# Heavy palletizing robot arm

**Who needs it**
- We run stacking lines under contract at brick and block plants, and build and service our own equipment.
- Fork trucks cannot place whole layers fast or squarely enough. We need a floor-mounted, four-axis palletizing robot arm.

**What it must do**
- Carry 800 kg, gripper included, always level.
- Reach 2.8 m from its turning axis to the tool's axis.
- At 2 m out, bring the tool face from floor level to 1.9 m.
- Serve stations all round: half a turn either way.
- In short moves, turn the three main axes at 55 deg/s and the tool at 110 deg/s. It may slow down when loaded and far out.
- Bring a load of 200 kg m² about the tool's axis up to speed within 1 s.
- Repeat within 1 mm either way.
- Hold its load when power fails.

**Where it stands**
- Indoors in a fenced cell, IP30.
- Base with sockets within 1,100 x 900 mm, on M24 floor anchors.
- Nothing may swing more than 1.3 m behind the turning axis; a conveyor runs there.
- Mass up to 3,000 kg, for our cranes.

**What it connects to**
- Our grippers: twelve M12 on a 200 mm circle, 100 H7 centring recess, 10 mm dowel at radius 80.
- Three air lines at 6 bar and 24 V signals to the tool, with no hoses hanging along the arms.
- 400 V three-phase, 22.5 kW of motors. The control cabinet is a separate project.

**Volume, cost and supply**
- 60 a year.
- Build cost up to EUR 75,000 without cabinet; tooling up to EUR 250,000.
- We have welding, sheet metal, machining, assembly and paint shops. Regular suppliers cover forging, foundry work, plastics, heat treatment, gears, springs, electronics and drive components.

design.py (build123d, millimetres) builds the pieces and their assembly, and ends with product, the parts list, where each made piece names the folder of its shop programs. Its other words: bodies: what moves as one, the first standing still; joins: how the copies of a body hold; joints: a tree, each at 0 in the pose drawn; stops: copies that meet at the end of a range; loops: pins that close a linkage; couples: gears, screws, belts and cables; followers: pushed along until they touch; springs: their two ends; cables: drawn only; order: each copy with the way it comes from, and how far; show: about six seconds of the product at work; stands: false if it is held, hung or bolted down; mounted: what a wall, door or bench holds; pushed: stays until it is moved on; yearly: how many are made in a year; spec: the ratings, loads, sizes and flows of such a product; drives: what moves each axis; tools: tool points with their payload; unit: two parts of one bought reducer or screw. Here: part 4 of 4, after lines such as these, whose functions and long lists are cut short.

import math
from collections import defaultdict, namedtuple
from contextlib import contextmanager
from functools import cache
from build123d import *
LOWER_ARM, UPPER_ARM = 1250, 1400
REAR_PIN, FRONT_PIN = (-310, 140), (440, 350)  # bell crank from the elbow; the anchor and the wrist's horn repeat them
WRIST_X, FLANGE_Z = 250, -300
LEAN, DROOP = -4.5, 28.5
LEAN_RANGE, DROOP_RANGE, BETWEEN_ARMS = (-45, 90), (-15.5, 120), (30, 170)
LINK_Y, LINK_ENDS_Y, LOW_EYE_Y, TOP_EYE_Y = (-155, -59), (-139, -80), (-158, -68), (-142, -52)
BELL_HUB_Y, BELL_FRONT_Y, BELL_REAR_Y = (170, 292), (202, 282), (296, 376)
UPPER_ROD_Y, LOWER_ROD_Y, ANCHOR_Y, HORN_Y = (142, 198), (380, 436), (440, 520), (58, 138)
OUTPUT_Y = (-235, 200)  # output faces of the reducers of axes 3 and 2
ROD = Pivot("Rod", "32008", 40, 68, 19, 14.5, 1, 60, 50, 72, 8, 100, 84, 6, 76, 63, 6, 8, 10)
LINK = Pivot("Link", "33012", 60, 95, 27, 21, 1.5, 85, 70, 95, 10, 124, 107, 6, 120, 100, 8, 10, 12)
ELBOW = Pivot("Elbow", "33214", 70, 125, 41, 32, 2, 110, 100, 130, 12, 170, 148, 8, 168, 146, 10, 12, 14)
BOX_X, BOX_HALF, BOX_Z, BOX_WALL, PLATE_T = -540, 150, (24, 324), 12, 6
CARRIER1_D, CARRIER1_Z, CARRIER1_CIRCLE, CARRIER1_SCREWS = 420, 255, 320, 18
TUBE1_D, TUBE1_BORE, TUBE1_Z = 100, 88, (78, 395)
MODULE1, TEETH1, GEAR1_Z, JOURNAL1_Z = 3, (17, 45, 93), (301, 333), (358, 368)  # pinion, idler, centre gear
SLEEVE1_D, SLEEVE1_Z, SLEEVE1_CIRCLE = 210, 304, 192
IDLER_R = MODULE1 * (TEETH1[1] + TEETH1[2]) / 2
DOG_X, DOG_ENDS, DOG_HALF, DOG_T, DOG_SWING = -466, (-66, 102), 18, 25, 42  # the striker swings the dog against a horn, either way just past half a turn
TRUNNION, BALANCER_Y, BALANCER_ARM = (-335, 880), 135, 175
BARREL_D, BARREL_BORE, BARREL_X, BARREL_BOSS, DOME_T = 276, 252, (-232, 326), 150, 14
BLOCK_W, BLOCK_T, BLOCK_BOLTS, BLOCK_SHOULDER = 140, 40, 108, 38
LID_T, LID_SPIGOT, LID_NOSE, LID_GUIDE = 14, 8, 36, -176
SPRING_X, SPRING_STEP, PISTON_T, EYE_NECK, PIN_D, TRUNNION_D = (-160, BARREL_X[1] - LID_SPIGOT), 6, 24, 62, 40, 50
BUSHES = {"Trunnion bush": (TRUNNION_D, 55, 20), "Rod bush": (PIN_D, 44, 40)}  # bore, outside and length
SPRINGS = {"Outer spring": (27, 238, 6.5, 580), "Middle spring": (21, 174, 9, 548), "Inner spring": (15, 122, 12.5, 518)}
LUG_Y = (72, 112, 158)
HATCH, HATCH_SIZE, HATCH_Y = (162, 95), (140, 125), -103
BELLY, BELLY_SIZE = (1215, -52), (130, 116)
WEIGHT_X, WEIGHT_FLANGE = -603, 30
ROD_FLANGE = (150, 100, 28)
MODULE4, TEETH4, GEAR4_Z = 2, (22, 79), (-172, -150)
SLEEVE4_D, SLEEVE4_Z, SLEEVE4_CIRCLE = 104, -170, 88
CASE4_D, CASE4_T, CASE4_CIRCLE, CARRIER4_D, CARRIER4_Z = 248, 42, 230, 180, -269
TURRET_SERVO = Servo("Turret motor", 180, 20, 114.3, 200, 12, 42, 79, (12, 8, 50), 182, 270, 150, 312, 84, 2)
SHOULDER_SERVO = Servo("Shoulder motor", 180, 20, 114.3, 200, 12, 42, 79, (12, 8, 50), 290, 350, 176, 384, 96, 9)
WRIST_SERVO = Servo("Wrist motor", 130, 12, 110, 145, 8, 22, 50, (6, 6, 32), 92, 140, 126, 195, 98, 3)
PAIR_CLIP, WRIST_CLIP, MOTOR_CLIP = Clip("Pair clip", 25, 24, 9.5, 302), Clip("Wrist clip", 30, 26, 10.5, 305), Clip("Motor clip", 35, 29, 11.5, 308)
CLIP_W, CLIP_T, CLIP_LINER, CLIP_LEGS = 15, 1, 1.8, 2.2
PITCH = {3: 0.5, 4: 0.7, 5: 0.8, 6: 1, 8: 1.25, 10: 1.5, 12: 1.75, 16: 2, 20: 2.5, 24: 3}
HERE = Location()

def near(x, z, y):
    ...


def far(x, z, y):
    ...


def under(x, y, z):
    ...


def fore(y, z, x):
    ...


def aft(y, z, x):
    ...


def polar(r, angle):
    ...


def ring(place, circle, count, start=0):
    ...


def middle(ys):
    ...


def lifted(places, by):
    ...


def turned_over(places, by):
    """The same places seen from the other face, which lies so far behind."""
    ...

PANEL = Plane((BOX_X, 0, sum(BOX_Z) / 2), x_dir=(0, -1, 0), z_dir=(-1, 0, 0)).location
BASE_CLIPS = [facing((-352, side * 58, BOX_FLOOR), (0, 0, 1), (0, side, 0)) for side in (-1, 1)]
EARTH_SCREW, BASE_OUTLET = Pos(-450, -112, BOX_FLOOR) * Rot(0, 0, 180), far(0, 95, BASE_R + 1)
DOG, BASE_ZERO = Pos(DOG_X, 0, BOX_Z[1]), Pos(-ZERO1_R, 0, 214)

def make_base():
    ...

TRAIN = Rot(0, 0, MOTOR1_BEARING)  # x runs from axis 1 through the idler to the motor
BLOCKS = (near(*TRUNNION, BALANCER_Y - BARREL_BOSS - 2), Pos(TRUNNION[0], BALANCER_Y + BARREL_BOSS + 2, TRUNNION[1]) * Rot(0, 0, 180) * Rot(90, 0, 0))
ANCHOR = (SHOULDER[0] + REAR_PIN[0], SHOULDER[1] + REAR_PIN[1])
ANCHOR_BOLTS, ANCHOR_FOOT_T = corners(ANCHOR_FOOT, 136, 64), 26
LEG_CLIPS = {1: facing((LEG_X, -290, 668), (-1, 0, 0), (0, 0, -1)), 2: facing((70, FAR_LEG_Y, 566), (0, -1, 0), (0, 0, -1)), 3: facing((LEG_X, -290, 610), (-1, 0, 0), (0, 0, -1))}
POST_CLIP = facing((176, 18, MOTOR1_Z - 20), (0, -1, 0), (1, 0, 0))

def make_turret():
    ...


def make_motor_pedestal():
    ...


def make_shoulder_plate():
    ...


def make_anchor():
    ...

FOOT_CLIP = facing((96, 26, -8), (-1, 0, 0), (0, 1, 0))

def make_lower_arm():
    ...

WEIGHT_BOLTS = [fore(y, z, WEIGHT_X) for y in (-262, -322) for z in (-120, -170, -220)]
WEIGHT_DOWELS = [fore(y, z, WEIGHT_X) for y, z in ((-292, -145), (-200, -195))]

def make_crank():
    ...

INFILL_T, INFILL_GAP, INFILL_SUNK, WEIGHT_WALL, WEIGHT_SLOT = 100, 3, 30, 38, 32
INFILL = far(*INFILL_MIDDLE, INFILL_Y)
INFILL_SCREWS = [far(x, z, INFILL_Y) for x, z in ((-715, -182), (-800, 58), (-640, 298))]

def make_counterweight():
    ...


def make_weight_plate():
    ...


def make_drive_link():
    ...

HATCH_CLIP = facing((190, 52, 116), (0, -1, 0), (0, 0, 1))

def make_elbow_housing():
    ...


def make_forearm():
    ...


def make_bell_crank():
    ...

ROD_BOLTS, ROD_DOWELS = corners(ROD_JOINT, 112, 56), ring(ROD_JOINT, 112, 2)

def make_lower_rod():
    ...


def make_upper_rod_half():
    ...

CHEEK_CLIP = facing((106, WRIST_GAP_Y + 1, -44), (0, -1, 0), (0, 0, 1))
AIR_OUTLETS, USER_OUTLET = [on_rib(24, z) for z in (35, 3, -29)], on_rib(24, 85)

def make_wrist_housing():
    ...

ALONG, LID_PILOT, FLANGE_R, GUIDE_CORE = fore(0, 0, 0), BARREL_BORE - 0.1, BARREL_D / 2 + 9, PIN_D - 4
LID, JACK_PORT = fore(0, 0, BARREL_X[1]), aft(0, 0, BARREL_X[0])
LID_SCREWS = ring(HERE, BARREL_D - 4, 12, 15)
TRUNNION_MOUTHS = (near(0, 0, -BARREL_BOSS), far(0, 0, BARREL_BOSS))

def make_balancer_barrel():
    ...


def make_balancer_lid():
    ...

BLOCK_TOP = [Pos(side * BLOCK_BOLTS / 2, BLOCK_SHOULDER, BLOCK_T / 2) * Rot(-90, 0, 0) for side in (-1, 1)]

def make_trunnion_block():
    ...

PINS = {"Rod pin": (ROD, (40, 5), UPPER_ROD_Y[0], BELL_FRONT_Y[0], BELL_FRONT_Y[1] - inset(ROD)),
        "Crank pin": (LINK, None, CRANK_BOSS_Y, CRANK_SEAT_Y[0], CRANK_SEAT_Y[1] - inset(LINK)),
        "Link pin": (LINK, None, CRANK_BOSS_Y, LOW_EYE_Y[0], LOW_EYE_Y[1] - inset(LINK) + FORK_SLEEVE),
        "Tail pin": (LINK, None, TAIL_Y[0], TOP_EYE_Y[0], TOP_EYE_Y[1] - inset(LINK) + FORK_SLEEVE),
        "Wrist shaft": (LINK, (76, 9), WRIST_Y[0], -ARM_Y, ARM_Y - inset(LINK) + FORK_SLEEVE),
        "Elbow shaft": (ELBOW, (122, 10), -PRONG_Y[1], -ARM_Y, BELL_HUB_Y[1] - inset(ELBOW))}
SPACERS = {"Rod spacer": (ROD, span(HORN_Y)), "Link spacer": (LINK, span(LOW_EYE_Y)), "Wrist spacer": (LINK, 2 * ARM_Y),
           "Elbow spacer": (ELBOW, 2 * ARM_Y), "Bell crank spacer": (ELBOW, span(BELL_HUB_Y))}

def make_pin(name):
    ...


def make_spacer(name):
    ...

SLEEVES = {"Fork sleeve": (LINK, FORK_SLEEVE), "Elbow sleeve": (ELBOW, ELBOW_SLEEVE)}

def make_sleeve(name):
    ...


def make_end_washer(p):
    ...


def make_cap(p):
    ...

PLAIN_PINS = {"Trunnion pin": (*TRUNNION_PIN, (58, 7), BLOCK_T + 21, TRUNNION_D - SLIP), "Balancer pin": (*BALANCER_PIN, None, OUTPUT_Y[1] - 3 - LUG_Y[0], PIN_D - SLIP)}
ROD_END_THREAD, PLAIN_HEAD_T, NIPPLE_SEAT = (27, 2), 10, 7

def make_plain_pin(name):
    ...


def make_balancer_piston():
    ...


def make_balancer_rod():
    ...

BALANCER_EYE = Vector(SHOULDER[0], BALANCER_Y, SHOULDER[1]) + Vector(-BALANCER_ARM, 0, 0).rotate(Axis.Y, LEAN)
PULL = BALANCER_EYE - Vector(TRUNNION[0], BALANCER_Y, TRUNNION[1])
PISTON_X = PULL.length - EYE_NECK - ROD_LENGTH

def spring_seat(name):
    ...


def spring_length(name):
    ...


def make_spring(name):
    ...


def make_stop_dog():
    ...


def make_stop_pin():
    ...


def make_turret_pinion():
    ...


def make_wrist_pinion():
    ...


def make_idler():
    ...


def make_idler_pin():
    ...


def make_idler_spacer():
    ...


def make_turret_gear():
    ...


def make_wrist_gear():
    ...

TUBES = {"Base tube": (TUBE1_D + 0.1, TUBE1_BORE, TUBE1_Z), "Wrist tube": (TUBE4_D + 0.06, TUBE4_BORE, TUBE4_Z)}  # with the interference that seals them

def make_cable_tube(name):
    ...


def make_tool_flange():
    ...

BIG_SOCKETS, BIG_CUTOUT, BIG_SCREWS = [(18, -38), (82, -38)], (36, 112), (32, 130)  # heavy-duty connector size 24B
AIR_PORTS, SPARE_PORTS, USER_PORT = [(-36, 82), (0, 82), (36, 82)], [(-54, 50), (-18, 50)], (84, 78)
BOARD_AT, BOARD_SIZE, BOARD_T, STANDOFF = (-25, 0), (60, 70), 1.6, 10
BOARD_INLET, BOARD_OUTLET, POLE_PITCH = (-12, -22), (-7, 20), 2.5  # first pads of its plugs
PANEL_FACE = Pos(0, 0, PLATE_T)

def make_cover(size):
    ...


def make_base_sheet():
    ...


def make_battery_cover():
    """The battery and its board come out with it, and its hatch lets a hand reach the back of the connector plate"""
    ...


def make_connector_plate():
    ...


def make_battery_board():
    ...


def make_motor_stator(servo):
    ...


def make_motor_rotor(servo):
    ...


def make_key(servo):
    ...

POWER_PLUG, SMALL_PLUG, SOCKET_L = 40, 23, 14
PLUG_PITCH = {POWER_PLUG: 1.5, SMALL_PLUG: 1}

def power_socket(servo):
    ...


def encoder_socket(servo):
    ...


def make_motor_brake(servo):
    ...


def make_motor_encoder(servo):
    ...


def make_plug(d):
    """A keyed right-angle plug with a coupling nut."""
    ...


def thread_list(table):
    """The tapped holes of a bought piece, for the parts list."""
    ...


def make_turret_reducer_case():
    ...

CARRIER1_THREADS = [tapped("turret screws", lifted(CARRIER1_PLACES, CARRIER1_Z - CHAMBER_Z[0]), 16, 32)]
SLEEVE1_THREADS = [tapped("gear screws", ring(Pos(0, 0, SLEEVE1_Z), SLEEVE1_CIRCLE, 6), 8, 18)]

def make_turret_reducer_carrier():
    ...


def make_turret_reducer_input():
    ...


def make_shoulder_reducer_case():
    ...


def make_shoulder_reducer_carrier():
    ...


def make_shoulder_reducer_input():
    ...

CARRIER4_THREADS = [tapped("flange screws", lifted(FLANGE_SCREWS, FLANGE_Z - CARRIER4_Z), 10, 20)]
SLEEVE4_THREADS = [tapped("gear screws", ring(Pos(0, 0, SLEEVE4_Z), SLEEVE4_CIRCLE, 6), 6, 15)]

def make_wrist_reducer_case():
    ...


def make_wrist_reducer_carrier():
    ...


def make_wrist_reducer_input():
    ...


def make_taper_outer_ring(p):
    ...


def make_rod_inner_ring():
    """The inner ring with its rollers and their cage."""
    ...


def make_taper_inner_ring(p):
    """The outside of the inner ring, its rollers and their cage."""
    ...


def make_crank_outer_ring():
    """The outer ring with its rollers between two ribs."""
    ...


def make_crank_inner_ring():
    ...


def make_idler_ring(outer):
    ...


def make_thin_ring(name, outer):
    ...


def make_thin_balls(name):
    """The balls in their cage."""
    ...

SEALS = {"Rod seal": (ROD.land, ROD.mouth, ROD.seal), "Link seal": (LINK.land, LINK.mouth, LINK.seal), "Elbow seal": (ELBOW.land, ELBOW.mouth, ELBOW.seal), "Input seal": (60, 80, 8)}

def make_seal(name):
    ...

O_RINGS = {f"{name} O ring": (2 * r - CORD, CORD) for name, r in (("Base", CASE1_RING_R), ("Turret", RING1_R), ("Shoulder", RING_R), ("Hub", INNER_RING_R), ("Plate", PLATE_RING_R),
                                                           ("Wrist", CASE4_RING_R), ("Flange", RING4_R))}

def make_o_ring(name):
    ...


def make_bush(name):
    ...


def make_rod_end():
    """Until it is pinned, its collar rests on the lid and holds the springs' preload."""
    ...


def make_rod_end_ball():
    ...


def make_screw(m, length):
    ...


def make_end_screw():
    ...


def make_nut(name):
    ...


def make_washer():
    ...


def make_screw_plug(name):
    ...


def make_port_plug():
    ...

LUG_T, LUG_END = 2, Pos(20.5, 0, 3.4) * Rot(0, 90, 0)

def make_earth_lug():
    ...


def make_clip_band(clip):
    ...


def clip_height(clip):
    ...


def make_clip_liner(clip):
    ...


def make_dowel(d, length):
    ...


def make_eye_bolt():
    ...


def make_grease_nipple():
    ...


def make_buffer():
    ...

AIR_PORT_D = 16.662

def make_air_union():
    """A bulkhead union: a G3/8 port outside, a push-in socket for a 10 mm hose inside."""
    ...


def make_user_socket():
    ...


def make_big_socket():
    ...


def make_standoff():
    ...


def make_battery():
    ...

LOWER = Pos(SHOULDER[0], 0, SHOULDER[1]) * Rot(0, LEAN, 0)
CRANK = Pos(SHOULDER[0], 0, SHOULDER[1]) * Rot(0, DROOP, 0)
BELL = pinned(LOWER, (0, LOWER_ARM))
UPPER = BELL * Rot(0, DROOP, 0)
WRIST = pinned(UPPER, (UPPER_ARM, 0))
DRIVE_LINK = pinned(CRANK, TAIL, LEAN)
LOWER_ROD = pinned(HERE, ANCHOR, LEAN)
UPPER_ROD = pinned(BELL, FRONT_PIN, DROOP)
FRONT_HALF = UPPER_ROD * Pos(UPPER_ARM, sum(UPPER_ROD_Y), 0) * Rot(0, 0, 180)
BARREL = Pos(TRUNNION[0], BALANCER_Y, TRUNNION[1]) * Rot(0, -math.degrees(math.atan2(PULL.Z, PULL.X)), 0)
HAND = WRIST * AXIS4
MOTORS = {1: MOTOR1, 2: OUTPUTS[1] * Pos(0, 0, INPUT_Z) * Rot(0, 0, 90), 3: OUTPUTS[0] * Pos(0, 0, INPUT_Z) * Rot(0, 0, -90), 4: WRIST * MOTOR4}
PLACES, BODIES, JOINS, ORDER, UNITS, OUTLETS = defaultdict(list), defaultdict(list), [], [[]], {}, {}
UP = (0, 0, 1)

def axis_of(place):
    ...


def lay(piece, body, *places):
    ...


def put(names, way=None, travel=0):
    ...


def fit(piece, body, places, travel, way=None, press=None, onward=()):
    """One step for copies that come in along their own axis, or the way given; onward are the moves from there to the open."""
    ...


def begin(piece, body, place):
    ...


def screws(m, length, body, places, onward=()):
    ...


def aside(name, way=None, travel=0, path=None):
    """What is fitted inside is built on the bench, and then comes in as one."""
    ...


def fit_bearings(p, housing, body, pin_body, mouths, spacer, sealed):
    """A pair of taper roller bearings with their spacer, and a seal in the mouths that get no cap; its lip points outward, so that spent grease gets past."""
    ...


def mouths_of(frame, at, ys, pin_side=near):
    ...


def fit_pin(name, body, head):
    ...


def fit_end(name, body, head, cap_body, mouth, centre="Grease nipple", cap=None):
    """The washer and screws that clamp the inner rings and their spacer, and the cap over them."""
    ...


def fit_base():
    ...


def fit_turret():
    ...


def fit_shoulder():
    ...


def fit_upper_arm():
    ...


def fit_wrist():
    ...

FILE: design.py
def fit_rods():
    with aside("anchor", UP, 60):
        anchor = begin("Anchor", "turret", HERE)
        fit_bearings(ROD, anchor, "turret", "lower rod", mouths_of(HERE, ANCHOR, ANCHOR_Y), "Rod spacer", 1)
    screws(16, 45, "turret", lifted(ANCHOR_BOLTS, ANCHOR_FOOT_T))
    fit("Lower rod", "lower rod", [LOWER_ROD], 150, axis_of(LOWER * aft(0, 0, 0)))
    with aside("upper rod", axis_of(UPPER), 150):
        half = begin("Upper rod half", "upper rod", UPPER_ROD)
        fit("Dowel", "upper rod", lifted([UPPER_ROD * p for p in ROD_DOWELS], -15), 25, press=half)
        fit("Upper rod half", "upper rod", [FRONT_HALF], 20, axis_of(UPPER * ALONG))
        bolts = [UPPER_ROD * p for p in ROD_BOLTS]
        screws(10, 70, "upper rod", lifted(bolts, ROD_FLANGE[2]))
        fit("Lock nut", "upper rod", turned_over(bolts, ROD_FLANGE[2]), 20)
    for body, head, housing, mouth in (("lower rod", LOWER_ROD * near(0, 0, LOWER_ROD_Y[0]), "turret", far(*ANCHOR, ANCHOR_Y[1])),
                                       ("lower rod", LOWER_ROD * far(0, LOWER_ARM, LOWER_ROD_Y[1]), "bell crank", BELL * near(*REAR_PIN, BELL_REAR_Y[0])),
                                       ("upper rod", UPPER_ROD * near(0, 0, UPPER_ROD_Y[0]), "bell crank", BELL * far(*FRONT_PIN, BELL_FRONT_Y[1])),
                                       ("upper rod", FRONT_HALF * near(0, 0, UPPER_ROD_Y[0]), "wrist", WRIST * near(*FRONT_PIN, HORN_Y[0]))):
        fit_pin("Rod pin", body, head)
        fit_end("Rod pin", body, head, housing, mouth)

def fit_balancer():
    fit("Trunnion block", "turret", BLOCKS, 30, UP)
    screws(16, 220, "turret", [block * p for block in BLOCKS for p in BLOCK_TOP])
    ahead, lid, piston, eye = axis_of(BARREL * ALONG), BARREL * LID, BARREL * fore(0, 0, PISTON_X), BARREL * Pos(PULL.length, 0, 0)
    with aside("balancer", path=[[0, 0, 50], [-700, 0, 0]]):
        barrel = begin("Balancer barrel", "barrel", BARREL)
        for mouth in TRUNNION_MOUTHS:
            fit("Trunnion bush", "barrel", [BARREL * mouth * Pos(0, 0, -BUSHES["Trunnion bush"][2] - 1)], 30, press=barrel)
        # the springs are closed up in a press until the rod end can be screwed in; then they go into the barrel as one
        with aside("spring pack", ahead, 560):
            guide = begin("Balancer lid", "barrel", lid)
            for mouth in (Pos(0, 0, LID_NOSE), under(0, 0, LID_GUIDE)):
                fit("Rod bush", "barrel", [lid * mouth * Pos(0, 0, -BUSHES["Rod bush"][2])], 50, press=guide)
            for name in SPRINGS:
                fit(name, "barrel", [BARREL * aft(0, 0, spring_seat(name))], 500)
            with aside("piston", [-v for v in ahead], 560):
                begin("Balancer piston", "balancer rod", piston)
                fit("Balancer rod", "balancer rod", [piston], 25)
                screws(20, 60, "balancer rod", turned_over([piston], PISTON_T))
            put(lay("Rod end", "balancer rod", eye) + lay("Rod end ball", "lower arm", eye), ahead, 50)
        screws(8, 30, "barrel", lifted([lid * p for p in LID_SCREWS], LID_T))
        fit("Port plug", "barrel", [BARREL * JACK_PORT], 20)
    for name, body, head in [*[("Trunnion pin", "turret", block * Pos(0, 0, BLOCK_T)) for block in BLOCKS], ("Balancer pin", "lower arm", LOWER * near(-BALANCER_ARM, 0, LUG_Y[0]))]:
        onward = [[0, 0, 350], [0, -600, 0]] if body == "lower arm" else ()
        fit(name, body, [head], PLAIN_PINS[name][3] + 5, onward=onward)
        screws(8, 25, body, ring(head * Pos(0, 0, PLAIN_HEAD_T), PLAIN_PINS[name][1], 4, 45), onward)
    for block in BLOCKS:
        fit("Grease nipple", "turret", [block * Pos(0, 0, BLOCK_T + NIPPLE_SEAT)], 20)
    back = axis_of(CRANK * aft(0, 0, 0))
    fit("Large dowel", "crank", lifted([CRANK * p for p in WEIGHT_DOWELS], -20), 25, back, "Crank-1")
    with aside("counterweight", back, 150):
        begin("Counterweight", "crank", CRANK)
        for place in (INFILL, INFILL * Pos(0, 0, INFILL_T)):
            fit("Weight plate", "crank", [CRANK * place], 2 * INFILL_T + 10)
        screws(20, 200, "crank", lifted([CRANK * p for p in INFILL_SCREWS], 2 * INFILL_T - INFILL_SUNK))
    screws(16, 60, "crank", lifted([CRANK * p for p in WEIGHT_BOLTS], WEIGHT_FLANGE))


for stage in (fit_base, fit_turret, fit_shoulder, fit_upper_arm, fit_wrist, fit_rods, fit_balancer):
    stage()

# ---- Parts list ----
ORANGE, BLACK = "#e8522e paint", "#2b2b2b paint"
IRON, STEEL, ALLOY, GEAR_STEEL = "ductile iron", "steel C45", "alloy steel 42CrMo4", "case-hardening steel 16MnCr5"
PAINTED_SCREWS = ("M6x12", "M6x20", "M8x25", "M10x30", "M10x70", "M12x70", "M16x60", "M16x220")


def made(material, finish, *names):
    return {name: {"folder": name.lower().replace(" ", "_"), "material": material, "finish": finish} for name in names}


def bought(what, material, finish, grams, threads=()):
    return {"bought": what, "material": material, "finish": finish, "grams": grams, **({"threads": list(threads)} if threads else {})}


def thread(d, pitch, place, z0, z1, male=True):
    return {"male": male, "d": d, "pitch": pitch, "from": list((place * Pos(0, 0, z0)).position), "to": list((place * Pos(0, 0, z1)).position)}


def servo_parts(servo, what, grams):
    threads = {"stator": (), "rotor": [thread(servo.screw, PITCH[servo.screw], HERE, -servo.shaft_l, 28 - servo.shaft_l, False)],
               "brake": [thread(power_socket(servo)[1], PLUG_PITCH[power_socket(servo)[1]], power_socket(servo)[0], 0, SOCKET_L)],
               "encoder": [thread(SMALL_PLUG, PLUG_PITCH[SMALL_PLUG], encoder_socket(servo)[0], 0, SOCKET_L)]}
    return {f"{servo.name} {part}": bought(what, "steel", "steel" if part == "rotor" else "#1c1c1e paint", g, threads[part]) for part, g in zip(threads, grams)}


def reducer_parts(name, what, grams, carrier=(), sleeve=()):
    return {f"{name} {part}": bought(what, "hardened steel", finish, g, thread_list(table))
            for part, finish, g, table in zip(("case", "carrier", "input"), ("blackened steel", "steel", "ground steel"), grams, ((), carrier, sleeve))}


def ring_parts(name, what, grams):
    return {f"{name} {part}": bought(what, "bearing steel 100Cr6", "ground steel", g) for part, g in zip(("outer ring", "inner ring", "balls"), grams)}


def clip_parts(clip, band, liner):
    what = f"long-leg P-clip {clip.d} mm, band {CLIP_W} wide, rubber-lined steel, M6"
    return {f"{clip.name} band": bought(what, "zinc steel", "zinc steel", band), f"{clip.name} liner": {**bought(what, "rubber", "black rubber", liner), "flexible": True}}


PIECES = {
    **made(IRON, BLACK, "Base"),
    **made(IRON, ORANGE, "Turret", "Motor pedestal", "Shoulder plate", "Anchor", "Lower arm", "Crank", "Drive link", "Elbow housing", "Forearm", "Bell crank",
           "Lower rod", "Balancer barrel", "Balancer lid", "Trunnion block"),
    **made("aluminium A356", ORANGE, "Upper rod half", "Wrist housing"),
    **made("cast iron", ORANGE, "Counterweight"),
    **made(ALLOY, ORANGE, *PINS, *PLAIN_PINS),
    **made(STEEL, ORANGE, "Rod cap", "Link cap", "Elbow cap"),
    **made(STEEL, "blackened steel", *TUBES, "Idler spacer", "Balancer piston"),
    **made(STEEL, "steel", *SPACERS),
    **made(ALLOY, "blackened steel", *SLEEVES, "Rod washer", "Link washer", "Elbow washer", "Idler pin", "Stop pin"),
    **made("structural steel S355", BLACK, "Stop dog"),
    **made(GEAR_STEEL, "steel", "Turret pinion", "Idler", "Turret gear", "Wrist pinion", "Wrist gear"),
    **made(STEEL, "nickel", "Tool flange"),
    **made("hardened shaft steel", "ground steel", "Balancer rod"),
    **made("spring steel", "blackened steel", *SPRINGS),
    **made("mild steel S235", ORANGE, "Elbow cover", "Forearm cover"),
    **made("mild steel S235", BLACK, "Connector plate", "Battery cover", "Base sheet"),
    **made("FR4", "green", "Battery board"),
    **made("mild steel S235", ORANGE, "Weight plate"),
    **servo_parts(TURRET_SERVO, "AC servo motor 5.5 kW 400 V 14 A, 26 N m at 2000 rpm, peak 72 N m, 3000 rpm at most, with 24 V brake of 44 N m, thermistor and absolute encoder", (19000, 7500, 6000, 700)),
    **servo_parts(SHOULDER_SERVO, "AC servo motor 7.5 kW 400 V 26 A, 48 N m at 1500 rpm, peak 119 N m, 3000 rpm at most, with 24 V brake of 72 N m, thermistor and absolute encoder", (33000, 14000, 7500, 700)),
    **servo_parts(WRIST_SERVO, "AC servo motor 2 kW 400 V 6 A, 6.4 N m at 3000 rpm, peak 19 N m, with 24 V brake of 8 N m, thermistor and absolute encoder", (5200, 1800, 2200, 500)),
    **reducer_parts("Turret reducer", "hollow cycloidal reducer RV-500C class, 36:1, 4900 N m, with main bearings for a tilt of 34300 N m, 78400 N m in an emergency stop",
                    (52000, 96000, 8000), CARRIER1_THREADS, SLEEVE1_THREADS),
    **reducer_parts("Shoulder reducer", "cycloidal reducer RV-700N class, 248:1, 7000 N m at 15 rpm, 9190 N m at 6 rpm, peak 17500 N m, with main bearings and input gear", (40000, 61000, 1200)),
    **reducer_parts("Wrist reducer", "hollow cycloidal reducer RV-100C class, 36:1, 980 N m, with main bearings", (8500, 10000, 1600), CARRIER4_THREADS, SLEEVE4_THREADS),
    **{name: piece for p, grams in ((ROD, (89, 181)), (LINK, (230, 480)), (ELBOW, (690, 1410)))
       for name, piece in ring_parts(f"{p.name} bearing", f"taper roller bearing {p.bearing}, {p.bore} x {p.outer} x {p.width}", grams).items()},
    **ring_parts("Idler bearing", "BEARING 6205", (85, 45)),
    **ring_parts("Crank bearing", "cylindrical roller bearing NU 2312 C3, 60 x 130 x 46", (2150, 650)),
    **ring_parts("Small ring bearing", "thin section bearing 60 x 78 x 10, radial, 11.4 kN", (49, 43, 12)),
    **ring_parts("Large ring bearing", "thin section bearing 150 x 176 x 13, radial, 23 kN", (211, 194, 59)),
    **{name: bought(f"rotary shaft seal {d} x {bore} x {w}, type A, nbr", "rubber", "black rubber", round(0.002 * (bore * bore - d * d) * w)) for name, (d, bore, w) in SEALS.items()},
    **{name: {"bought": f"ORING {bore:g}x{cord:g}", "material": "rubber NBR", "finish": "black rubber"} for name, (bore, cord) in O_RINGS.items()},
    **{name: {"bought": f"ISO4762 {name[6:]}", "finish": ORANGE if name[6:] in PAINTED_SCREWS else "blackened steel"} for name in PLACES if name.startswith("Screw")},
    "End screw": {"bought": "ISO10642 M12x35", "finish": "blackened steel"},
    "Lock nut": {"bought": "ISO7040 M10", "finish": ORANGE},
    "Union nut": {"bought": "ISO4035 M16x1.5"},
    "Socket nut": {"bought": "ISO4035 M20x1.5"},
    "Washer": {"bought": "ISO7089 M6"},
    "Cap plug": {"bought": "ISO4026 M6x6", "finish": "blackened steel"},
    "Grease plug": bought("taper screw plug DIN906 M10x1, steel, hexagon socket 5", "mild steel S235", "blackened steel", 3.9, [thread(10, 1, HERE, 0, -8)]),
    "Port plug": bought("screw plug DIN908 M16x1.5, steel, hexagon socket 8", "mild steel S235", "zinc steel", 22.3, [thread(16, 1.5, HERE, -2.25, -12)]),
    "Earth lug": bought("bare ring terminal 10 mm2, M6", "copper, tinned", "tin", 3.6),
    **clip_parts(PAIR_CLIP, 16, 3.4), **clip_parts(WRIST_CLIP, 18, 4.1), **clip_parts(MOTOR_CLIP, 20, 4.7),
    "Dowel": {"bought": "ISO2338 10x30"},
    "Large dowel": {"bought": "ISO2338 16x40"},
    "Key 12": bought("parallel key DIN6885 A 12 x 8 x 50, steel C45", STEEL, "steel", 36),
    "Key 6": bought("parallel key DIN6885 A 6 x 6 x 32, steel C45", STEEL, "steel", 9),
    "Trunnion bush": bought("wrapped bronze bush 50 x 55 x 20", "bronze", "bronze", 70),
    "Rod bush": bought("wrapped composite bush 40 x 44 x 40", "steel-backed PTFE", "bronze", 80),
    "Rod end": bought("heavy rod end with spherical bearing, bore 40, male M27x2, 140 kN", "steel", "blackened steel", 1300, [thread(*ROD_END_THREAD, ALONG, -EYE_NECK, -EYE_NECK - 42)]),
    "Rod end ball": bought("heavy rod end with spherical bearing, bore 40, male M27x2, 140 kN", "bearing steel 100Cr6", "ground steel", 400),
    "Eye bolt": bought("eye bolt DIN580 M20, 1200 kg, steel C15E, zinc-plated", "steel", "zinc steel", 450, [thread(20, 2.5, HERE, 0, -30)]),
    "Grease nipple": bought("grease nipple M6, DIN 71412 A, straight", "zinc steel", "zinc steel", 3.1, [thread(6, 1, HERE, 0, -5.5)]),
    "Buffer": bought("polyurethane stop buffer 40 x 28 on a steel plate with M8 stud", "polyurethane on steel", ORANGE, 70, [thread(8, 1.25, HERE, 0, -20)]),
    "Power plug": bought("keyed angle plug M40, 4 + 2 poles, 630 V 70 A", "aluminium", "#202020 paint", 260, [thread(POWER_PLUG, PLUG_PITCH[POWER_PLUG], HERE, 0, SOCKET_L, False)]),
    "Small plug": bought("keyed angle plug M23, 630 V 20 A, with a power or a signal insert", "aluminium", "#202020 paint", 70, [thread(SMALL_PLUG, PLUG_PITCH[SMALL_PLUG], HERE, 0, SOCKET_L, False)]),
    "Big socket": bought("heavy-duty connector size 24B, keyed bulkhead socket, 690 V 80 A and signal modules", "aluminium", "grey paint", 420),
    "User socket": bought("keyed circular socket M20, 19 poles, 63 V 3 A, with cap", "aluminium", "#202020 paint", 60, [thread(20, 1.5, HERE, 0, -21)]),
    "Air union": bought("bulkhead air union M16x1.5, G3/8 port to 10 mm hose, 10 bar", "brass", "#202020 paint", 70,
                        [thread(16, 1.5, HERE, 0, -23), thread(AIR_PORT_D, 1.337, HERE, 22, 10, False)]),
    "Standoff": bought("male-female hexagon standoff M3 x 10 + 6, 5.5 across flats, brass", "brass", "brass", 2.23, [thread(3, 0.5, HERE, -0.75, -6), thread(3, 0.5, HERE, STANDOFF, 4, False)]),
    "Battery": bought("encoder backup battery 3.6 V 5 Ah, primary, in a screw-on case with fuse and lead", "ABS", "black plastic", 60),
}


def spot(frame, x=0, y=0, z=0):
    return [round(v, 3) for v in (frame * Pos(x, y, z)).position]


def hinge(name, on, moves, at, axis=(0, 1, 0), **more):
    return {"name": name, "type": "hinge", "on": on, "moves": moves, "at": at, "axis": list(axis), **more}


def against(swing):
    return {**swing, "range": [-a for a in swing["range"][::-1]]}


# The controller keeps the angle between the arms within BETWEEN_ARMS, so that no parallelogram folds over; each axis runs its whole range with the other set for it.
# The robot works in a fenced cell.
WITH_LEAN = {"range": [a - LEAN for a in LEAN_RANGE], "after": {"axis 3": 14.5 - DROOP}}
WITH_DROOP = {"range": [a - DROOP for a in DROOP_RANGE], "after": {"axis 2": 60 - LEAN}}
WITH_BOTH = {"range": [90 - a - DROOP + LEAN for a in BETWEEN_ARMS[::-1]], "after": {"axis 2": 62 - LEAN}}
JOINTS = [
    hinge("axis 1", "base", "turret", [0, 0, CARRIER1_Z], UP, range=[-180, 180]),
    hinge("axis 2", "turret", "lower arm", spot(LOWER, y=OUTPUT_Y[1]), **WITH_LEAN),
    hinge("axis 3", "turret", "crank", spot(CRANK, y=OUTPUT_Y[0]), **WITH_DROOP),
    hinge("elbow", "lower arm", "upper arm", spot(UPPER), **WITH_BOTH),
    hinge("crank pin", "crank", "drive link", spot(DRIVE_LINK, y=middle(LOW_EYE_Y)), **against(WITH_BOTH)),
    hinge("bell crank hub", "lower arm", "bell crank", spot(BELL, y=middle(BELL_HUB_Y)), **against(WITH_LEAN)),
    hinge("anchor pin", "turret", "lower rod", spot(LOWER_ROD, y=middle(ANCHOR_Y)), **WITH_LEAN),
    hinge("front pin", "bell crank", "upper rod", spot(UPPER_ROD, y=middle(BELL_FRONT_Y)), **WITH_DROOP),
    hinge("wrist pivot", "upper arm", "wrist", spot(WRIST), **against(WITH_DROOP)),
    hinge("axis 4", "wrist", "flange", spot(HAND, z=CARRIER4_Z), UP, range=[-360, 360]),
    hinge("trunnion", "turret", "barrel", spot(BARREL), range=[-19, 13]),
    {"name": "balancer stroke", "type": "slide", "on": "barrel", "moves": "balancer rod", "at": spot(BARREL, BARREL_X[1] + 10), "axis": axis_of(BARREL * ALONG), "range": [-2, 202]},
    hinge("input 1", "turret", "input 1", [0, 0, SLEEVE1_Z], UP),
    hinge("stop dog", "base", "stop dog", spot(DOG, z=DOG_T / 2), UP, range=[-DOG_SWING, DOG_SWING]),
    hinge("idler", "turret", "idler", spot(TRAIN, IDLER_R, 0, middle(GEAR1_Z)), UP),
    hinge("input 4", "wrist", "input 4", spot(HAND, z=SLEEVE4_Z), UP),
    *[hinge(f"rotor {n}", "wrist" if n == 4 else "turret", f"rotor {n}", spot(MOTORS[n], z=10), (0, 1, 0) if n in (2, 3) else UP) for n in MOTORS],
]

# Supply, all from the cabinet, which also holds the four drives, the brake relays and the two-channel stop circuit:
#   400 V three-phase, 23 kVA, by big socket 1: drive 1 to the turret motor (14 A, 42 A peak, 4 x 4 mm2), drives 2 and 3 to the shoulder motors
#     (26 A, 65 A peak, 4 x 6 mm2), drive 4 to the wrist motor (6 A, 17 A peak, 4 x 1.5 mm2); the fourth core is the earth.
#   24 V, 4 A, by big socket 1: a pair in each power cable releases that motor's brake; a stop takes away torque and these 24 V.
#   5 V, 1 A, by big socket 2: one shielded cable to each encoder, which also carries the motor's thermistor and the backup pair.
#   3.6 V from the battery, through the battery board to big socket 2 and on to the four encoders.
#   The earth of big socket 1 also goes to a screw of its own in the base. Fuses and the mains switch are in the cabinet.
#   User signals (24 V, 3 A) and three air hoses run from the connector plate to the wrist.
def unit(v):
    return [round(c, 4) for c in Vector(v).normalized()]


def headed(points):
    """Points are (body, place) or (body, place, heading); a missing heading is taken from the neighbours."""
    spots = [Vector(p[1]) for p in points]
    steps = [(b - a).normalized() for a, b in zip(spots, spots[1:])]
    return [(p[0], here, Vector(p[2] if len(p) > 2 else a + b).normalized()) for p, here, a, b in zip(points, spots, steps[:1] + steps, steps + steps[-1:])]


def cable(d, finish, start, points, end):
    """From one place's z, through the points, into the other's."""
    (first, a), (last, b) = start, end
    through = headed([(first, a.position, axis_of(a)), *points, (last, b.position, -b.z_axis.direction)])
    return {"d": d, "finish": finish, "through": [[body, [round(c, 2) for c in p], unit(way)] for body, p, way in through]}


def in_clip(body, clip, screw, way=1):
    return body, (screw * Pos(-clip.screw, 0, clip_height(clip))).position, screw.y_axis.direction * way


def lead_of(bundle, r, angle, across=(0, 1, 0)):
    """One lead, which keeps its seat round the line of its bundle."""
    (u, v), points = polar(r, angle), []
    for body, p, way in headed(bundle):
        normal = way.cross(Vector(across)).normalized()
        points.append((body, p + normal.cross(way) * u + normal * v, way))
    return points


def up_the_tube(clip, screw, way, x, y):
    """From its clip in the box through the duct; it hangs free from there to the turret and takes the twist of axis 1."""
    first = in_clip("base", clip, screw, way)
    return [first, ("base", (-235, first[1].Y, 55), (1, 0, 0)), ("base", (x - 66, y, 27), (1, 0, 0)), ("base", (x, y, 93), UP), ("turret", (x, y, TUBE1_Z[1]), UP)]


def wrist_bundle():
    """It waves inside each arm, and draws from there what the elbow and the wrist pivot ask."""
    rise, run = axis_of(LOWER), axis_of(UPPER * ALONG)
    return [*up_the_tube(WRIST_CLIP, BASE_CLIPS[1], -1, 18, 16), in_clip("turret", WRIST_CLIP, POST_CLIP), ("turret", (235, 0, 635)), ("turret", (365, 0, 715)),
            in_clip("lower arm", WRIST_CLIP, LOWER * FOOT_CLIP, -1), ("lower arm", spot(LOWER, 55, 0, 100), rise),
            *[("lower arm", spot(LOWER, 52, y, z), rise) for y, z in ((75, 250), (-80, 440), (80, 630), (-75, 820))], ("lower arm", spot(LOWER, 45, 0, 985), rise),
            ("upper arm", spot(UPPER, 126, 30, 18)), in_clip("upper arm", WRIST_CLIP, UPPER * HATCH_CLIP, -1),
            *[("upper arm", spot(UPPER, x, y, z)) for x, y, z in ((310, 30, 92), (460, -45, 92), (610, 45, 80), (760, -40, 62), (910, 38, 45), (1060, -32, 28), (1225, 25, 18))],
            ("upper arm", spot(UPPER, 1312, 28, -33)), ("upper arm", spot(UPPER, 1385, 52, -86)), ("wrist", spot(WRIST, 30, 80, -86)), in_clip("wrist", WRIST_CLIP, WRIST * CHEEK_CLIP, -1)]


def harness():
    inside, cables = PANEL * under(0, 0, PLATE_T - 20), []
    sockets = {lead: [inside * Pos(BIG_SOCKETS[k][0], -BIG_SOCKETS[k][1] + 39 - 26 * n) for n in range(4)] for k, lead in enumerate(("power", "encoder"))}
    motors = up_the_tube(MOTOR_CLIP, BASE_CLIPS[0], 1, -15, -13)
    # for each axis: its seat in the bundle, the way to its clip on the turret, and from there the power and the encoder lead
    routes = {1: (180, [(0, -95, 560), (62, -200, 676)], [(45, -385, 735)], [(55, -365, 750), (20, -385, 825)]),
              2: (30, [(-28, 85, 520), (-5, 190, 582)], [(150, 256, 594), (185, 400, 620), (265, 560, 700)], [(150, 256, 581), (185, 430, 595), (290, 660, 685), (345, 745, 770)]),
              3: (285, [(20, -95, 520), (64, -200, 622)], [(140, -470, 650), (262, -600, 700)], [(120, -500, 630), (190, -700, 690), (205, -780, 770)])}
    for axis, (angle, to_clip, *onward) in routes.items():
        pair = [*[("turret", p) for p in to_clip], in_clip("turret", PAIR_CLIP, LEG_CLIPS[axis])]
        for lead, d, turn, points in zip(sockets, (16, 8), (0, 60), onward):
            route = lead_of(motors, (MOTOR_CLIP.d - d) / 2, angle + turn) + lead_of(pair, (PAIR_CLIP.d - d) / 2, 3 * turn, UP) + [("turret", p) for p in points]
            cables.append(cable(d, "black rubber", ("base", sockets[lead][axis - 1]), route, ("turret", OUTLETS[axis, lead])))
    ports = [PANEL * under(*p, PLATE_T - deep) for p, deep in (*[(p, 24) for p in AIR_PORTS], (USER_PORT, 22))]
    outlets = [WRIST * p * under(0, 0, -deep) for p, deep in (*[(p, 24) for p in AIR_OUTLETS], (USER_OUTLET, 22))]
    leads = [(11, sockets["power"][3], OUTLETS[4, "power"], [(240, 70, -85), (320, 40, -95), (362, -40, -85), (366, -98, -30)]),
             (8, sockets["encoder"][3], OUTLETS[4, "encoder"], [(240, 88, -50), (315, 70, 30), (340, 0, 110)]),
             *[(10, port, outlet, [(176, 90, (WRIST.inverse() * outlet).position.Z - 30)]) for port, outlet in zip(ports, outlets)]]
    for k, (d, start, end, points) in enumerate(leads):
        down = [("base", (-455, (start.position.Y + 30) / 2, 0.72 * start.position.Z + 10))] if start in ports else []
        route = down + lead_of(wrist_bundle(), (WRIST_CLIP.d - d) / 2, 240 + 60 * k) + [("wrist", spot(WRIST, *p)) for p in points]
        cables.append(cable(d, "black rubber", ("base", start), route, ("wrist", end)))
    # the earth and the board's leads lie in loops, so that their plates can be drawn off and laid down
    earth = inside * Pos(BIG_SOCKETS[0][0], -BIG_SOCKETS[0][1] + 52)
    loop = [(-492, -45, 66), (-440, -70, 52), (-395, -95, 75), (-410, -118, 125), (-470, -120, 130), (-510, -120, 85)]
    cables.append(cable(4.8, "#7ab51d plastic", ("base", earth), [("base", p) for p in loop], ("base", EARTH_SCREW * LUG_END)))
    board = PLACES["Battery board"][0]
    for pole, finish in enumerate(("red plastic", "black plastic")):
        shift = POLE_PITCH * pole
        cell, inlet = PLACES["Battery"][0] * Pos(shift, 20, 19), board * Pos(BOARD_INLET[0] + shift, BOARD_INLET[1], BOARD_T)
        cables.append(cable(1.5, finish, ("base", cell), [("base", (cell.position + inlet.position) / 2 + Vector(0, -32, shift))], ("base", inlet)))
        loop = [("base", (x, y - shift, z + shift)) for x, y, z in ((-380, 90, 150), (-335, 0, 165), (-360, -100, 160), (-450, -105, 105))]
        cables.append(cable(1.5, finish, ("base", board * Pos(BOARD_OUTLET[0] + shift, BOARD_OUTLET[1], BOARD_T)), loop, ("base", inside * Pos(BIG_SOCKETS[1][0] + shift, 51 - BIG_SOCKETS[1][1]))))
    return cables


def copies(name, piece):
    return [piece.moved(place) for place in PLACES[name]]


if __name__ == "__main__":
    assembly = Compound(children=[
        *copies("Base", make_base()),  # Base
        *copies("Turret", make_turret()),  # Turret
        *copies("Motor pedestal", make_motor_pedestal()),  # Motor pedestal
        *copies("Shoulder plate", make_shoulder_plate()),  # Shoulder plate
        *copies("Anchor", make_anchor()),  # Anchor
        *copies("Lower arm", make_lower_arm()),  # Lower arm
        *copies("Crank", make_crank()),  # Crank
        *copies("Drive link", make_drive_link()),  # Drive link
        *copies("Elbow housing", make_elbow_housing()),  # Elbow housing
        *copies("Forearm", make_forearm()),  # Forearm
        *copies("Bell crank", make_bell_crank()),  # Bell crank
        *copies("Lower rod", make_lower_rod()),  # Lower rod
        *copies("Upper rod half", make_upper_rod_half()),  # Upper rod half
        *copies("Wrist housing", make_wrist_housing()),  # Wrist housing
        *copies("Balancer barrel", make_balancer_barrel()),  # Balancer barrel
        *copies("Balancer lid", make_balancer_lid()),  # Balancer lid
        *copies("Trunnion block", make_trunnion_block()),  # Trunnion block
        *copies("Counterweight", make_counterweight()),  # Counterweight
        *copies("Weight plate", make_weight_plate()),  # Weight plate
        *copies("Rod pin", make_pin("Rod pin")),  # Rod pin
        *copies("Crank pin", make_pin("Crank pin")),  # Crank pin
        *copies("Link pin", make_pin("Link pin")),  # Link pin
        *copies("Tail pin", make_pin("Tail pin")),  # Tail pin
        *copies("Wrist shaft", make_pin("Wrist shaft")),  # Wrist shaft
        *copies("Elbow shaft", make_pin("Elbow shaft")),  # Elbow shaft
        *copies("Trunnion pin", make_plain_pin("Trunnion pin")),  # Trunnion pin
        *copies("Balancer pin", make_plain_pin("Balancer pin")),  # Balancer pin
        *copies("Rod cap", make_cap(ROD)),  # Rod cap
        *copies("Link cap", make_cap(LINK)),  # Link cap
        *copies("Elbow cap", make_cap(ELBOW)),  # Elbow cap
        *copies("Rod spacer", make_spacer("Rod spacer")),  # Rod spacer
        *copies("Link spacer", make_spacer("Link spacer")),  # Link spacer
        *copies("Wrist spacer", make_spacer("Wrist spacer")),  # Wrist spacer
        *copies("Elbow spacer", make_spacer("Elbow spacer")),  # Elbow spacer
        *copies("Bell crank spacer", make_spacer("Bell crank spacer")),  # Bell crank spacer
        *copies("Base tube", make_cable_tube("Base tube")),  # Base tube
        *copies("Wrist tube", make_cable_tube("Wrist tube")),  # Wrist tube
        *copies("Rod washer", make_end_washer(ROD)),  # Rod washer
        *copies("Link washer", make_end_washer(LINK)),  # Link washer
        *copies("Elbow washer", make_end_washer(ELBOW)),  # Elbow washer
        *copies("Idler spacer", make_idler_spacer()),  # Idler spacer
        *copies("Stop dog", make_stop_dog()),  # Stop dog
        *copies("Stop pin", make_stop_pin()),  # Stop pin
        *copies("Balancer piston", make_balancer_piston()),  # Balancer piston
        *copies("Fork sleeve", make_sleeve("Fork sleeve")),  # Fork sleeve
        *copies("Elbow sleeve", make_sleeve("Elbow sleeve")),  # Elbow sleeve
        *copies("Idler pin", make_idler_pin()),  # Idler pin
        *copies("Turret pinion", make_turret_pinion()),  # Turret pinion
        *copies("Idler", make_idler()),  # Idler
        *copies("Turret gear", make_turret_gear()),  # Turret gear
        *copies("Wrist pinion", make_wrist_pinion()),  # Wrist pinion
        *copies("Wrist gear", make_wrist_gear()),  # Wrist gear
        *copies("Tool flange", make_tool_flange()),  # Tool flange
        *copies("Balancer rod", make_balancer_rod()),  # Balancer rod
        *copies("Outer spring", make_spring("Outer spring")),  # Outer spring
        *copies("Middle spring", make_spring("Middle spring")),  # Middle spring
        *copies("Inner spring", make_spring("Inner spring")),  # Inner spring
        *copies("Elbow cover", make_cover(HATCH_SIZE)),  # Elbow cover
        *copies("Forearm cover", make_cover(BELLY_SIZE)),  # Forearm cover
        *copies("Connector plate", make_connector_plate()),  # Connector plate
        *copies("Battery cover", make_battery_cover()),  # Battery cover
        *copies("Base sheet", make_base_sheet()),  # Base sheet
        *copies("Battery board", make_battery_board()),  # Battery board
        *copies("Turret motor stator", make_motor_stator(TURRET_SERVO)),  # Turret motor stator
        *copies("Turret motor rotor", make_motor_rotor(TURRET_SERVO)),  # Turret motor rotor
        *copies("Turret motor brake", make_motor_brake(TURRET_SERVO)),  # Turret motor brake
        *copies("Turret motor encoder", make_motor_encoder(TURRET_SERVO)),  # Turret motor encoder
        *copies("Shoulder motor stator", make_motor_stator(SHOULDER_SERVO)),  # Shoulder motor stator
        *copies("Shoulder motor rotor", make_motor_rotor(SHOULDER_SERVO)),  # Shoulder motor rotor
        *copies("Shoulder motor brake", make_motor_brake(SHOULDER_SERVO)),  # Shoulder motor brake
        *copies("Shoulder motor encoder", make_motor_encoder(SHOULDER_SERVO)),  # Shoulder motor encoder
        *copies("Wrist motor stator", make_motor_stator(WRIST_SERVO)),  # Wrist motor stator
        *copies("Wrist motor rotor", make_motor_rotor(WRIST_SERVO)),  # Wrist motor rotor
        *copies("Wrist motor brake", make_motor_brake(WRIST_SERVO)),  # Wrist motor brake
        *copies("Wrist motor encoder", make_motor_encoder(WRIST_SERVO)),  # Wrist motor encoder
        *copies("Turret reducer case", make_turret_reducer_case()),  # Turret reducer case
        *copies("Turret reducer carrier", make_turret_reducer_carrier()),  # Turret reducer carrier
        *copies("Turret reducer input", make_turret_reducer_input()),  # Turret reducer input
        *copies("Shoulder reducer case", make_shoulder_reducer_case()),  # Shoulder reducer case
        *copies("Shoulder reducer carrier", make_shoulder_reducer_carrier()),  # Shoulder reducer carrier
        *copies("Shoulder reducer input", make_shoulder_reducer_input()),  # Shoulder reducer input
        *copies("Wrist reducer case", make_wrist_reducer_case()),  # Wrist reducer case
        *copies("Wrist reducer carrier", make_wrist_reducer_carrier()),  # Wrist reducer carrier
        *copies("Wrist reducer input", make_wrist_reducer_input()),  # Wrist reducer input
        *copies("Rod bearing outer ring", make_taper_outer_ring(ROD)),  # Rod bearing outer ring
        *copies("Rod bearing inner ring", make_rod_inner_ring()),  # Rod bearing inner ring
        *copies("Link bearing outer ring", make_taper_outer_ring(LINK)),  # Link bearing outer ring
        *copies("Link bearing inner ring", make_taper_inner_ring(LINK)),  # Link bearing inner ring
        *copies("Elbow bearing outer ring", make_taper_outer_ring(ELBOW)),  # Elbow bearing outer ring
        *copies("Elbow bearing inner ring", make_taper_inner_ring(ELBOW)),  # Elbow bearing inner ring
        *copies("Crank bearing outer ring", make_crank_outer_ring()),  # Crank bearing outer ring
        *copies("Crank bearing inner ring", make_crank_inner_ring()),  # Crank bearing inner ring
        *copies("Idler bearing outer ring", make_idler_ring(True)),  # Idler bearing outer ring
        *copies("Idler bearing inner ring", make_idler_ring(False)),  # Idler bearing inner ring
        *copies("Small ring bearing outer ring", make_thin_ring("Small ring bearing", True)),  # Small ring bearing outer ring
        *copies("Small ring bearing inner ring", make_thin_ring("Small ring bearing", False)),  # Small ring bearing inner ring
        *copies("Small ring bearing balls", make_thin_balls("Small ring bearing")),  # Small ring bearing balls
        *copies("Large ring bearing outer ring", make_thin_ring("Large ring bearing", True)),  # Large ring bearing outer ring
        *copies("Large ring bearing inner ring", make_thin_ring("Large ring bearing", False)),  # Large ring bearing inner ring
        *copies("Large ring bearing balls", make_thin_balls("Large ring bearing")),  # Large ring bearing balls
        *copies("Rod seal", make_seal("Rod seal")),  # Rod seal
        *copies("Link seal", make_seal("Link seal")),  # Link seal
        *copies("Elbow seal", make_seal("Elbow seal")),  # Elbow seal
        *copies("Input seal", make_seal("Input seal")),  # Input seal
        *copies("Base O ring", make_o_ring("Base O ring")),  # Base O ring
        *copies("Turret O ring", make_o_ring("Turret O ring")),  # Turret O ring
        *copies("Shoulder O ring", make_o_ring("Shoulder O ring")),  # Shoulder O ring
        *copies("Hub O ring", make_o_ring("Hub O ring")),  # Hub O ring
        *copies("Plate O ring", make_o_ring("Plate O ring")),  # Plate O ring
        *copies("Wrist O ring", make_o_ring("Wrist O ring")),  # Wrist O ring
        *copies("Flange O ring", make_o_ring("Flange O ring")),  # Flange O ring
        *copies("End screw", make_end_screw()),  # End screw
        *copies("Lock nut", make_nut("Lock nut")),  # Lock nut
        *copies("Union nut", make_nut("Union nut")),  # Union nut
        *copies("Socket nut", make_nut("Socket nut")),  # Socket nut
        *copies("Washer", make_washer()),  # Washer
        *copies("Cap plug", make_screw_plug("Cap plug")),  # Cap plug
        *copies("Grease plug", make_screw_plug("Grease plug")),  # Grease plug
        *copies("Port plug", make_port_plug()),  # Port plug
        *copies("Earth lug", make_earth_lug()),  # Earth lug
        *copies("Pair clip band", make_clip_band(PAIR_CLIP)),  # Pair clip band
        *copies("Pair clip liner", make_clip_liner(PAIR_CLIP)),  # Pair clip liner
        *copies("Wrist clip band", make_clip_band(WRIST_CLIP)),  # Wrist clip band
        *copies("Wrist clip liner", make_clip_liner(WRIST_CLIP)),  # Wrist clip liner
        *copies("Motor clip band", make_clip_band(MOTOR_CLIP)),  # Motor clip band
        *copies("Motor clip liner", make_clip_liner(MOTOR_CLIP)),  # Motor clip liner
        *copies("Dowel", make_dowel(10, 30)),  # Dowel
        *copies("Large dowel", make_dowel(16, 40)),  # Large dowel
        *copies("Key 12", make_key(SHOULDER_SERVO)),  # Key 12
        *copies("Key 6", make_key(WRIST_SERVO)),  # Key 6
        *copies("Trunnion bush", make_bush("Trunnion bush")),  # Trunnion bush
        *copies("Rod bush", make_bush("Rod bush")),  # Rod bush
        *copies("Rod end", make_rod_end()),  # Rod end
        *copies("Rod end ball", make_rod_end_ball()),  # Rod end ball
        *copies("Eye bolt", make_eye_bolt()),  # Eye bolt
        *copies("Grease nipple", make_grease_nipple()),  # Grease nipple
        *copies("Buffer", make_buffer()),  # Buffer
        *copies("Power plug", make_plug(POWER_PLUG)),  # Power plug
        *copies("Small plug", make_plug(SMALL_PLUG)),  # Small plug
        *copies("Big socket", make_big_socket()),  # Big socket

        *copies("User socket", make_user_socket()),  # User socket
        *copies("Air union", make_air_union()),  # Air union
        *copies("Standoff", make_standoff()),  # Standoff
        *copies("Battery", make_battery()),  # Battery
        *copies("Screw M3x6", make_screw(3, 6)),  # Screw M3x6
        *copies("Screw M3x8", make_screw(3, 8)),  # Screw M3x8
        *copies("Screw M4x10", make_screw(4, 10)),  # Screw M4x10
        *copies("Screw M6x10", make_screw(6, 10)),  # Screw M6x10
        *copies("Screw M6x12", make_screw(6, 12)),  # Screw M6x12
        *copies("Screw M6x14", make_screw(6, 14)),  # Screw M6x14
        *copies("Screw M6x20", make_screw(6, 20)),  # Screw M6x20
        *copies("Screw M6x25", make_screw(6, 25)),  # Screw M6x25
        *copies("Screw M8x25", make_screw(8, 25)),  # Screw M8x25
        *copies("Screw M8x30", make_screw(8, 30)),  # Screw M8x30
        *copies("Screw M8x40", make_screw(8, 40)),  # Screw M8x40
        *copies("Screw M8x45", make_screw(8, 45)),  # Screw M8x45
        *copies("Screw M10x30", make_screw(10, 30)),  # Screw M10x30
        *copies("Screw M10x35", make_screw(10, 35)),  # Screw M10x35
        *copies("Screw M10x60", make_screw(10, 60)),  # Screw M10x60
        *copies("Screw M10x70", make_screw(10, 70)),  # Screw M10x70
        *copies("Screw M12x35", make_screw(12, 35)),  # Screw M12x35
        *copies("Screw M12x40", make_screw(12, 40)),  # Screw M12x40
        *copies("Screw M12x50", make_screw(12, 50)),  # Screw M12x50
        *copies("Screw M12x70", make_screw(12, 70)),  # Screw M12x70
        *copies("Screw M16x45", make_screw(16, 45)),  # Screw M16x45
        *copies("Screw M16x50", make_screw(16, 50)),  # Screw M16x50
        *copies("Screw M16x60", make_screw(16, 60)),  # Screw M16x60
        *copies("Screw M16x140", make_screw(16, 140)),  # Screw M16x140
        *copies("Screw M16x220", make_screw(16, 220)),  # Screw M16x220
        *copies("Screw M20x60", make_screw(20, 60)),  # Screw M20x60
        *copies("Screw M20x200", make_screw(20, 200)),  # Screw M20x200
    ])

product = {
    "name": "Four-axis palletizing robot",
    "yearly": 60,
    "pieces": PIECES,
    "bodies": dict(BODIES),
    "joins": JOINS,
    "joints": JOINTS,
    "loops": [{"between": ["drive link", "upper arm"], "at": spot(DRIVE_LINK, 0, middle(TOP_EYE_Y), LOWER_ARM), "axis": [0, 1, 0]},
              {"between": ["lower rod", "bell crank"], "at": spot(LOWER_ROD, 0, middle(BELL_REAR_Y), LOWER_ARM), "axis": [0, 1, 0]},
              {"between": ["upper rod", "wrist"], "at": spot(UPPER_ROD, UPPER_ARM, middle(HORN_Y)), "axis": [0, 1, 0]},
              {"between": ["balancer rod", "lower arm"], "at": list(BALANCER_EYE), "axis": [0, 1, 0]}],
    "followers": [{"joint": "stop dog", "between": ["Stop dog-1", "Turret-1"], "pushed": True}],
    "stops": [{"joint": "stop dog", "at": side * DOG_SWING, "between": ["Stop dog-1", "Base-1"]} for side in (-1, 1)],
    "couples": [{"follows": "input 1", "drive": "axis 1", "ratio": -36, "between": ["Turret reducer input-1", "Turret reducer carrier-1"], "unit": True},
                {"follows": "idler", "drive": "input 1", "ratio": -TEETH1[2] / TEETH1[1], "between": ["Idler-1", "Turret gear-1"]},
                {"follows": "rotor 1", "drive": "idler", "ratio": -TEETH1[1] / TEETH1[0], "between": [UNITS["pinion 1"], "Idler-1"]},
                *[{"follows": f"rotor {n}", "drive": f"axis {n}", "ratio": 248, "between": [UNITS[f"pinion {n}"], UNITS[f"reducer {n}"]], "unit": True} for n in (2, 3)],
                {"follows": "input 4", "drive": "axis 4", "ratio": 36, "between": ["Wrist reducer input-1", "Wrist reducer carrier-1"], "unit": True},
                {"follows": "rotor 4", "drive": "input 4", "ratio": -TEETH4[1] / TEETH4[0], "between": [UNITS["pinion 4"], "Wrist gear-1"]}],
    # Torques are motor torque x ratio x 0.8, or the reducer's rating where that is less. Axes 2 and 3 give their rated torque up to 36 degrees a second;
    # the speeds are the tops of short moves. The controller knows the load, and lowers speed and acceleration toward full reach; with 800 kg it ends the reach at 2.8 m.
    "drives": [{"joint": f"axis {n}", "by": UNITS[f"motor {n}"], "rated": rated, "peak": peak, "speed": speed, "brake": True}
               for n, rated, peak, speed in ((1, 4100, 11300, 65), (2, 9190, 17500, 65), (3, 9190, 17500, 65), (4, 660, 1950, 125))],
    "tools": [{"on": "Tool flange-1", "at": spot(HAND, z=FLANGE_Z), "payload_kg": 800}],
    "springs": [{"copy": f"{name}-1", "from": ["barrel", spot(BARREL, spring_seat(name))], "to": ["balancer rod", spot(BARREL, spring_seat(name) - spring_length(name))]} for name in SPRINGS],
    "cables": harness(),
    "order": ORDER[0],
    "show": [{"move": {"axis 2": 50, "axis 3": 32}, "seconds": 1.2},
             {"move": {"axis 2": 10, "axis 3": -22}, "seconds": 1.1},
             {"move": {"axis 1": 100, "axis 4": -190}, "seconds": 1.6},
             {"move": {"axis 2": 72, "axis 3": 5}, "seconds": 1.1},
             {"move": {"axis 1": 0, "axis 2": 0, "axis 3": 0, "axis 4": 0}, "seconds": 1.7}],
    "stands": False,
    "mounted": ["Base-1"],
    "spec": {"grams": 2550000, "volts": 400, "watts": 22500, "ip": 30, "mates": [["Tool flange-1", "PCD 200"]],
             "flows": [{"of": "air", "bar": 6, "in": spot(PANEL * PANEL_FACE, *port, 18), "out": spot(WRIST * outlet, z=18), "bore": 6} for port, outlet in zip(AIR_PORTS, AIR_OUTLETS)]},
}
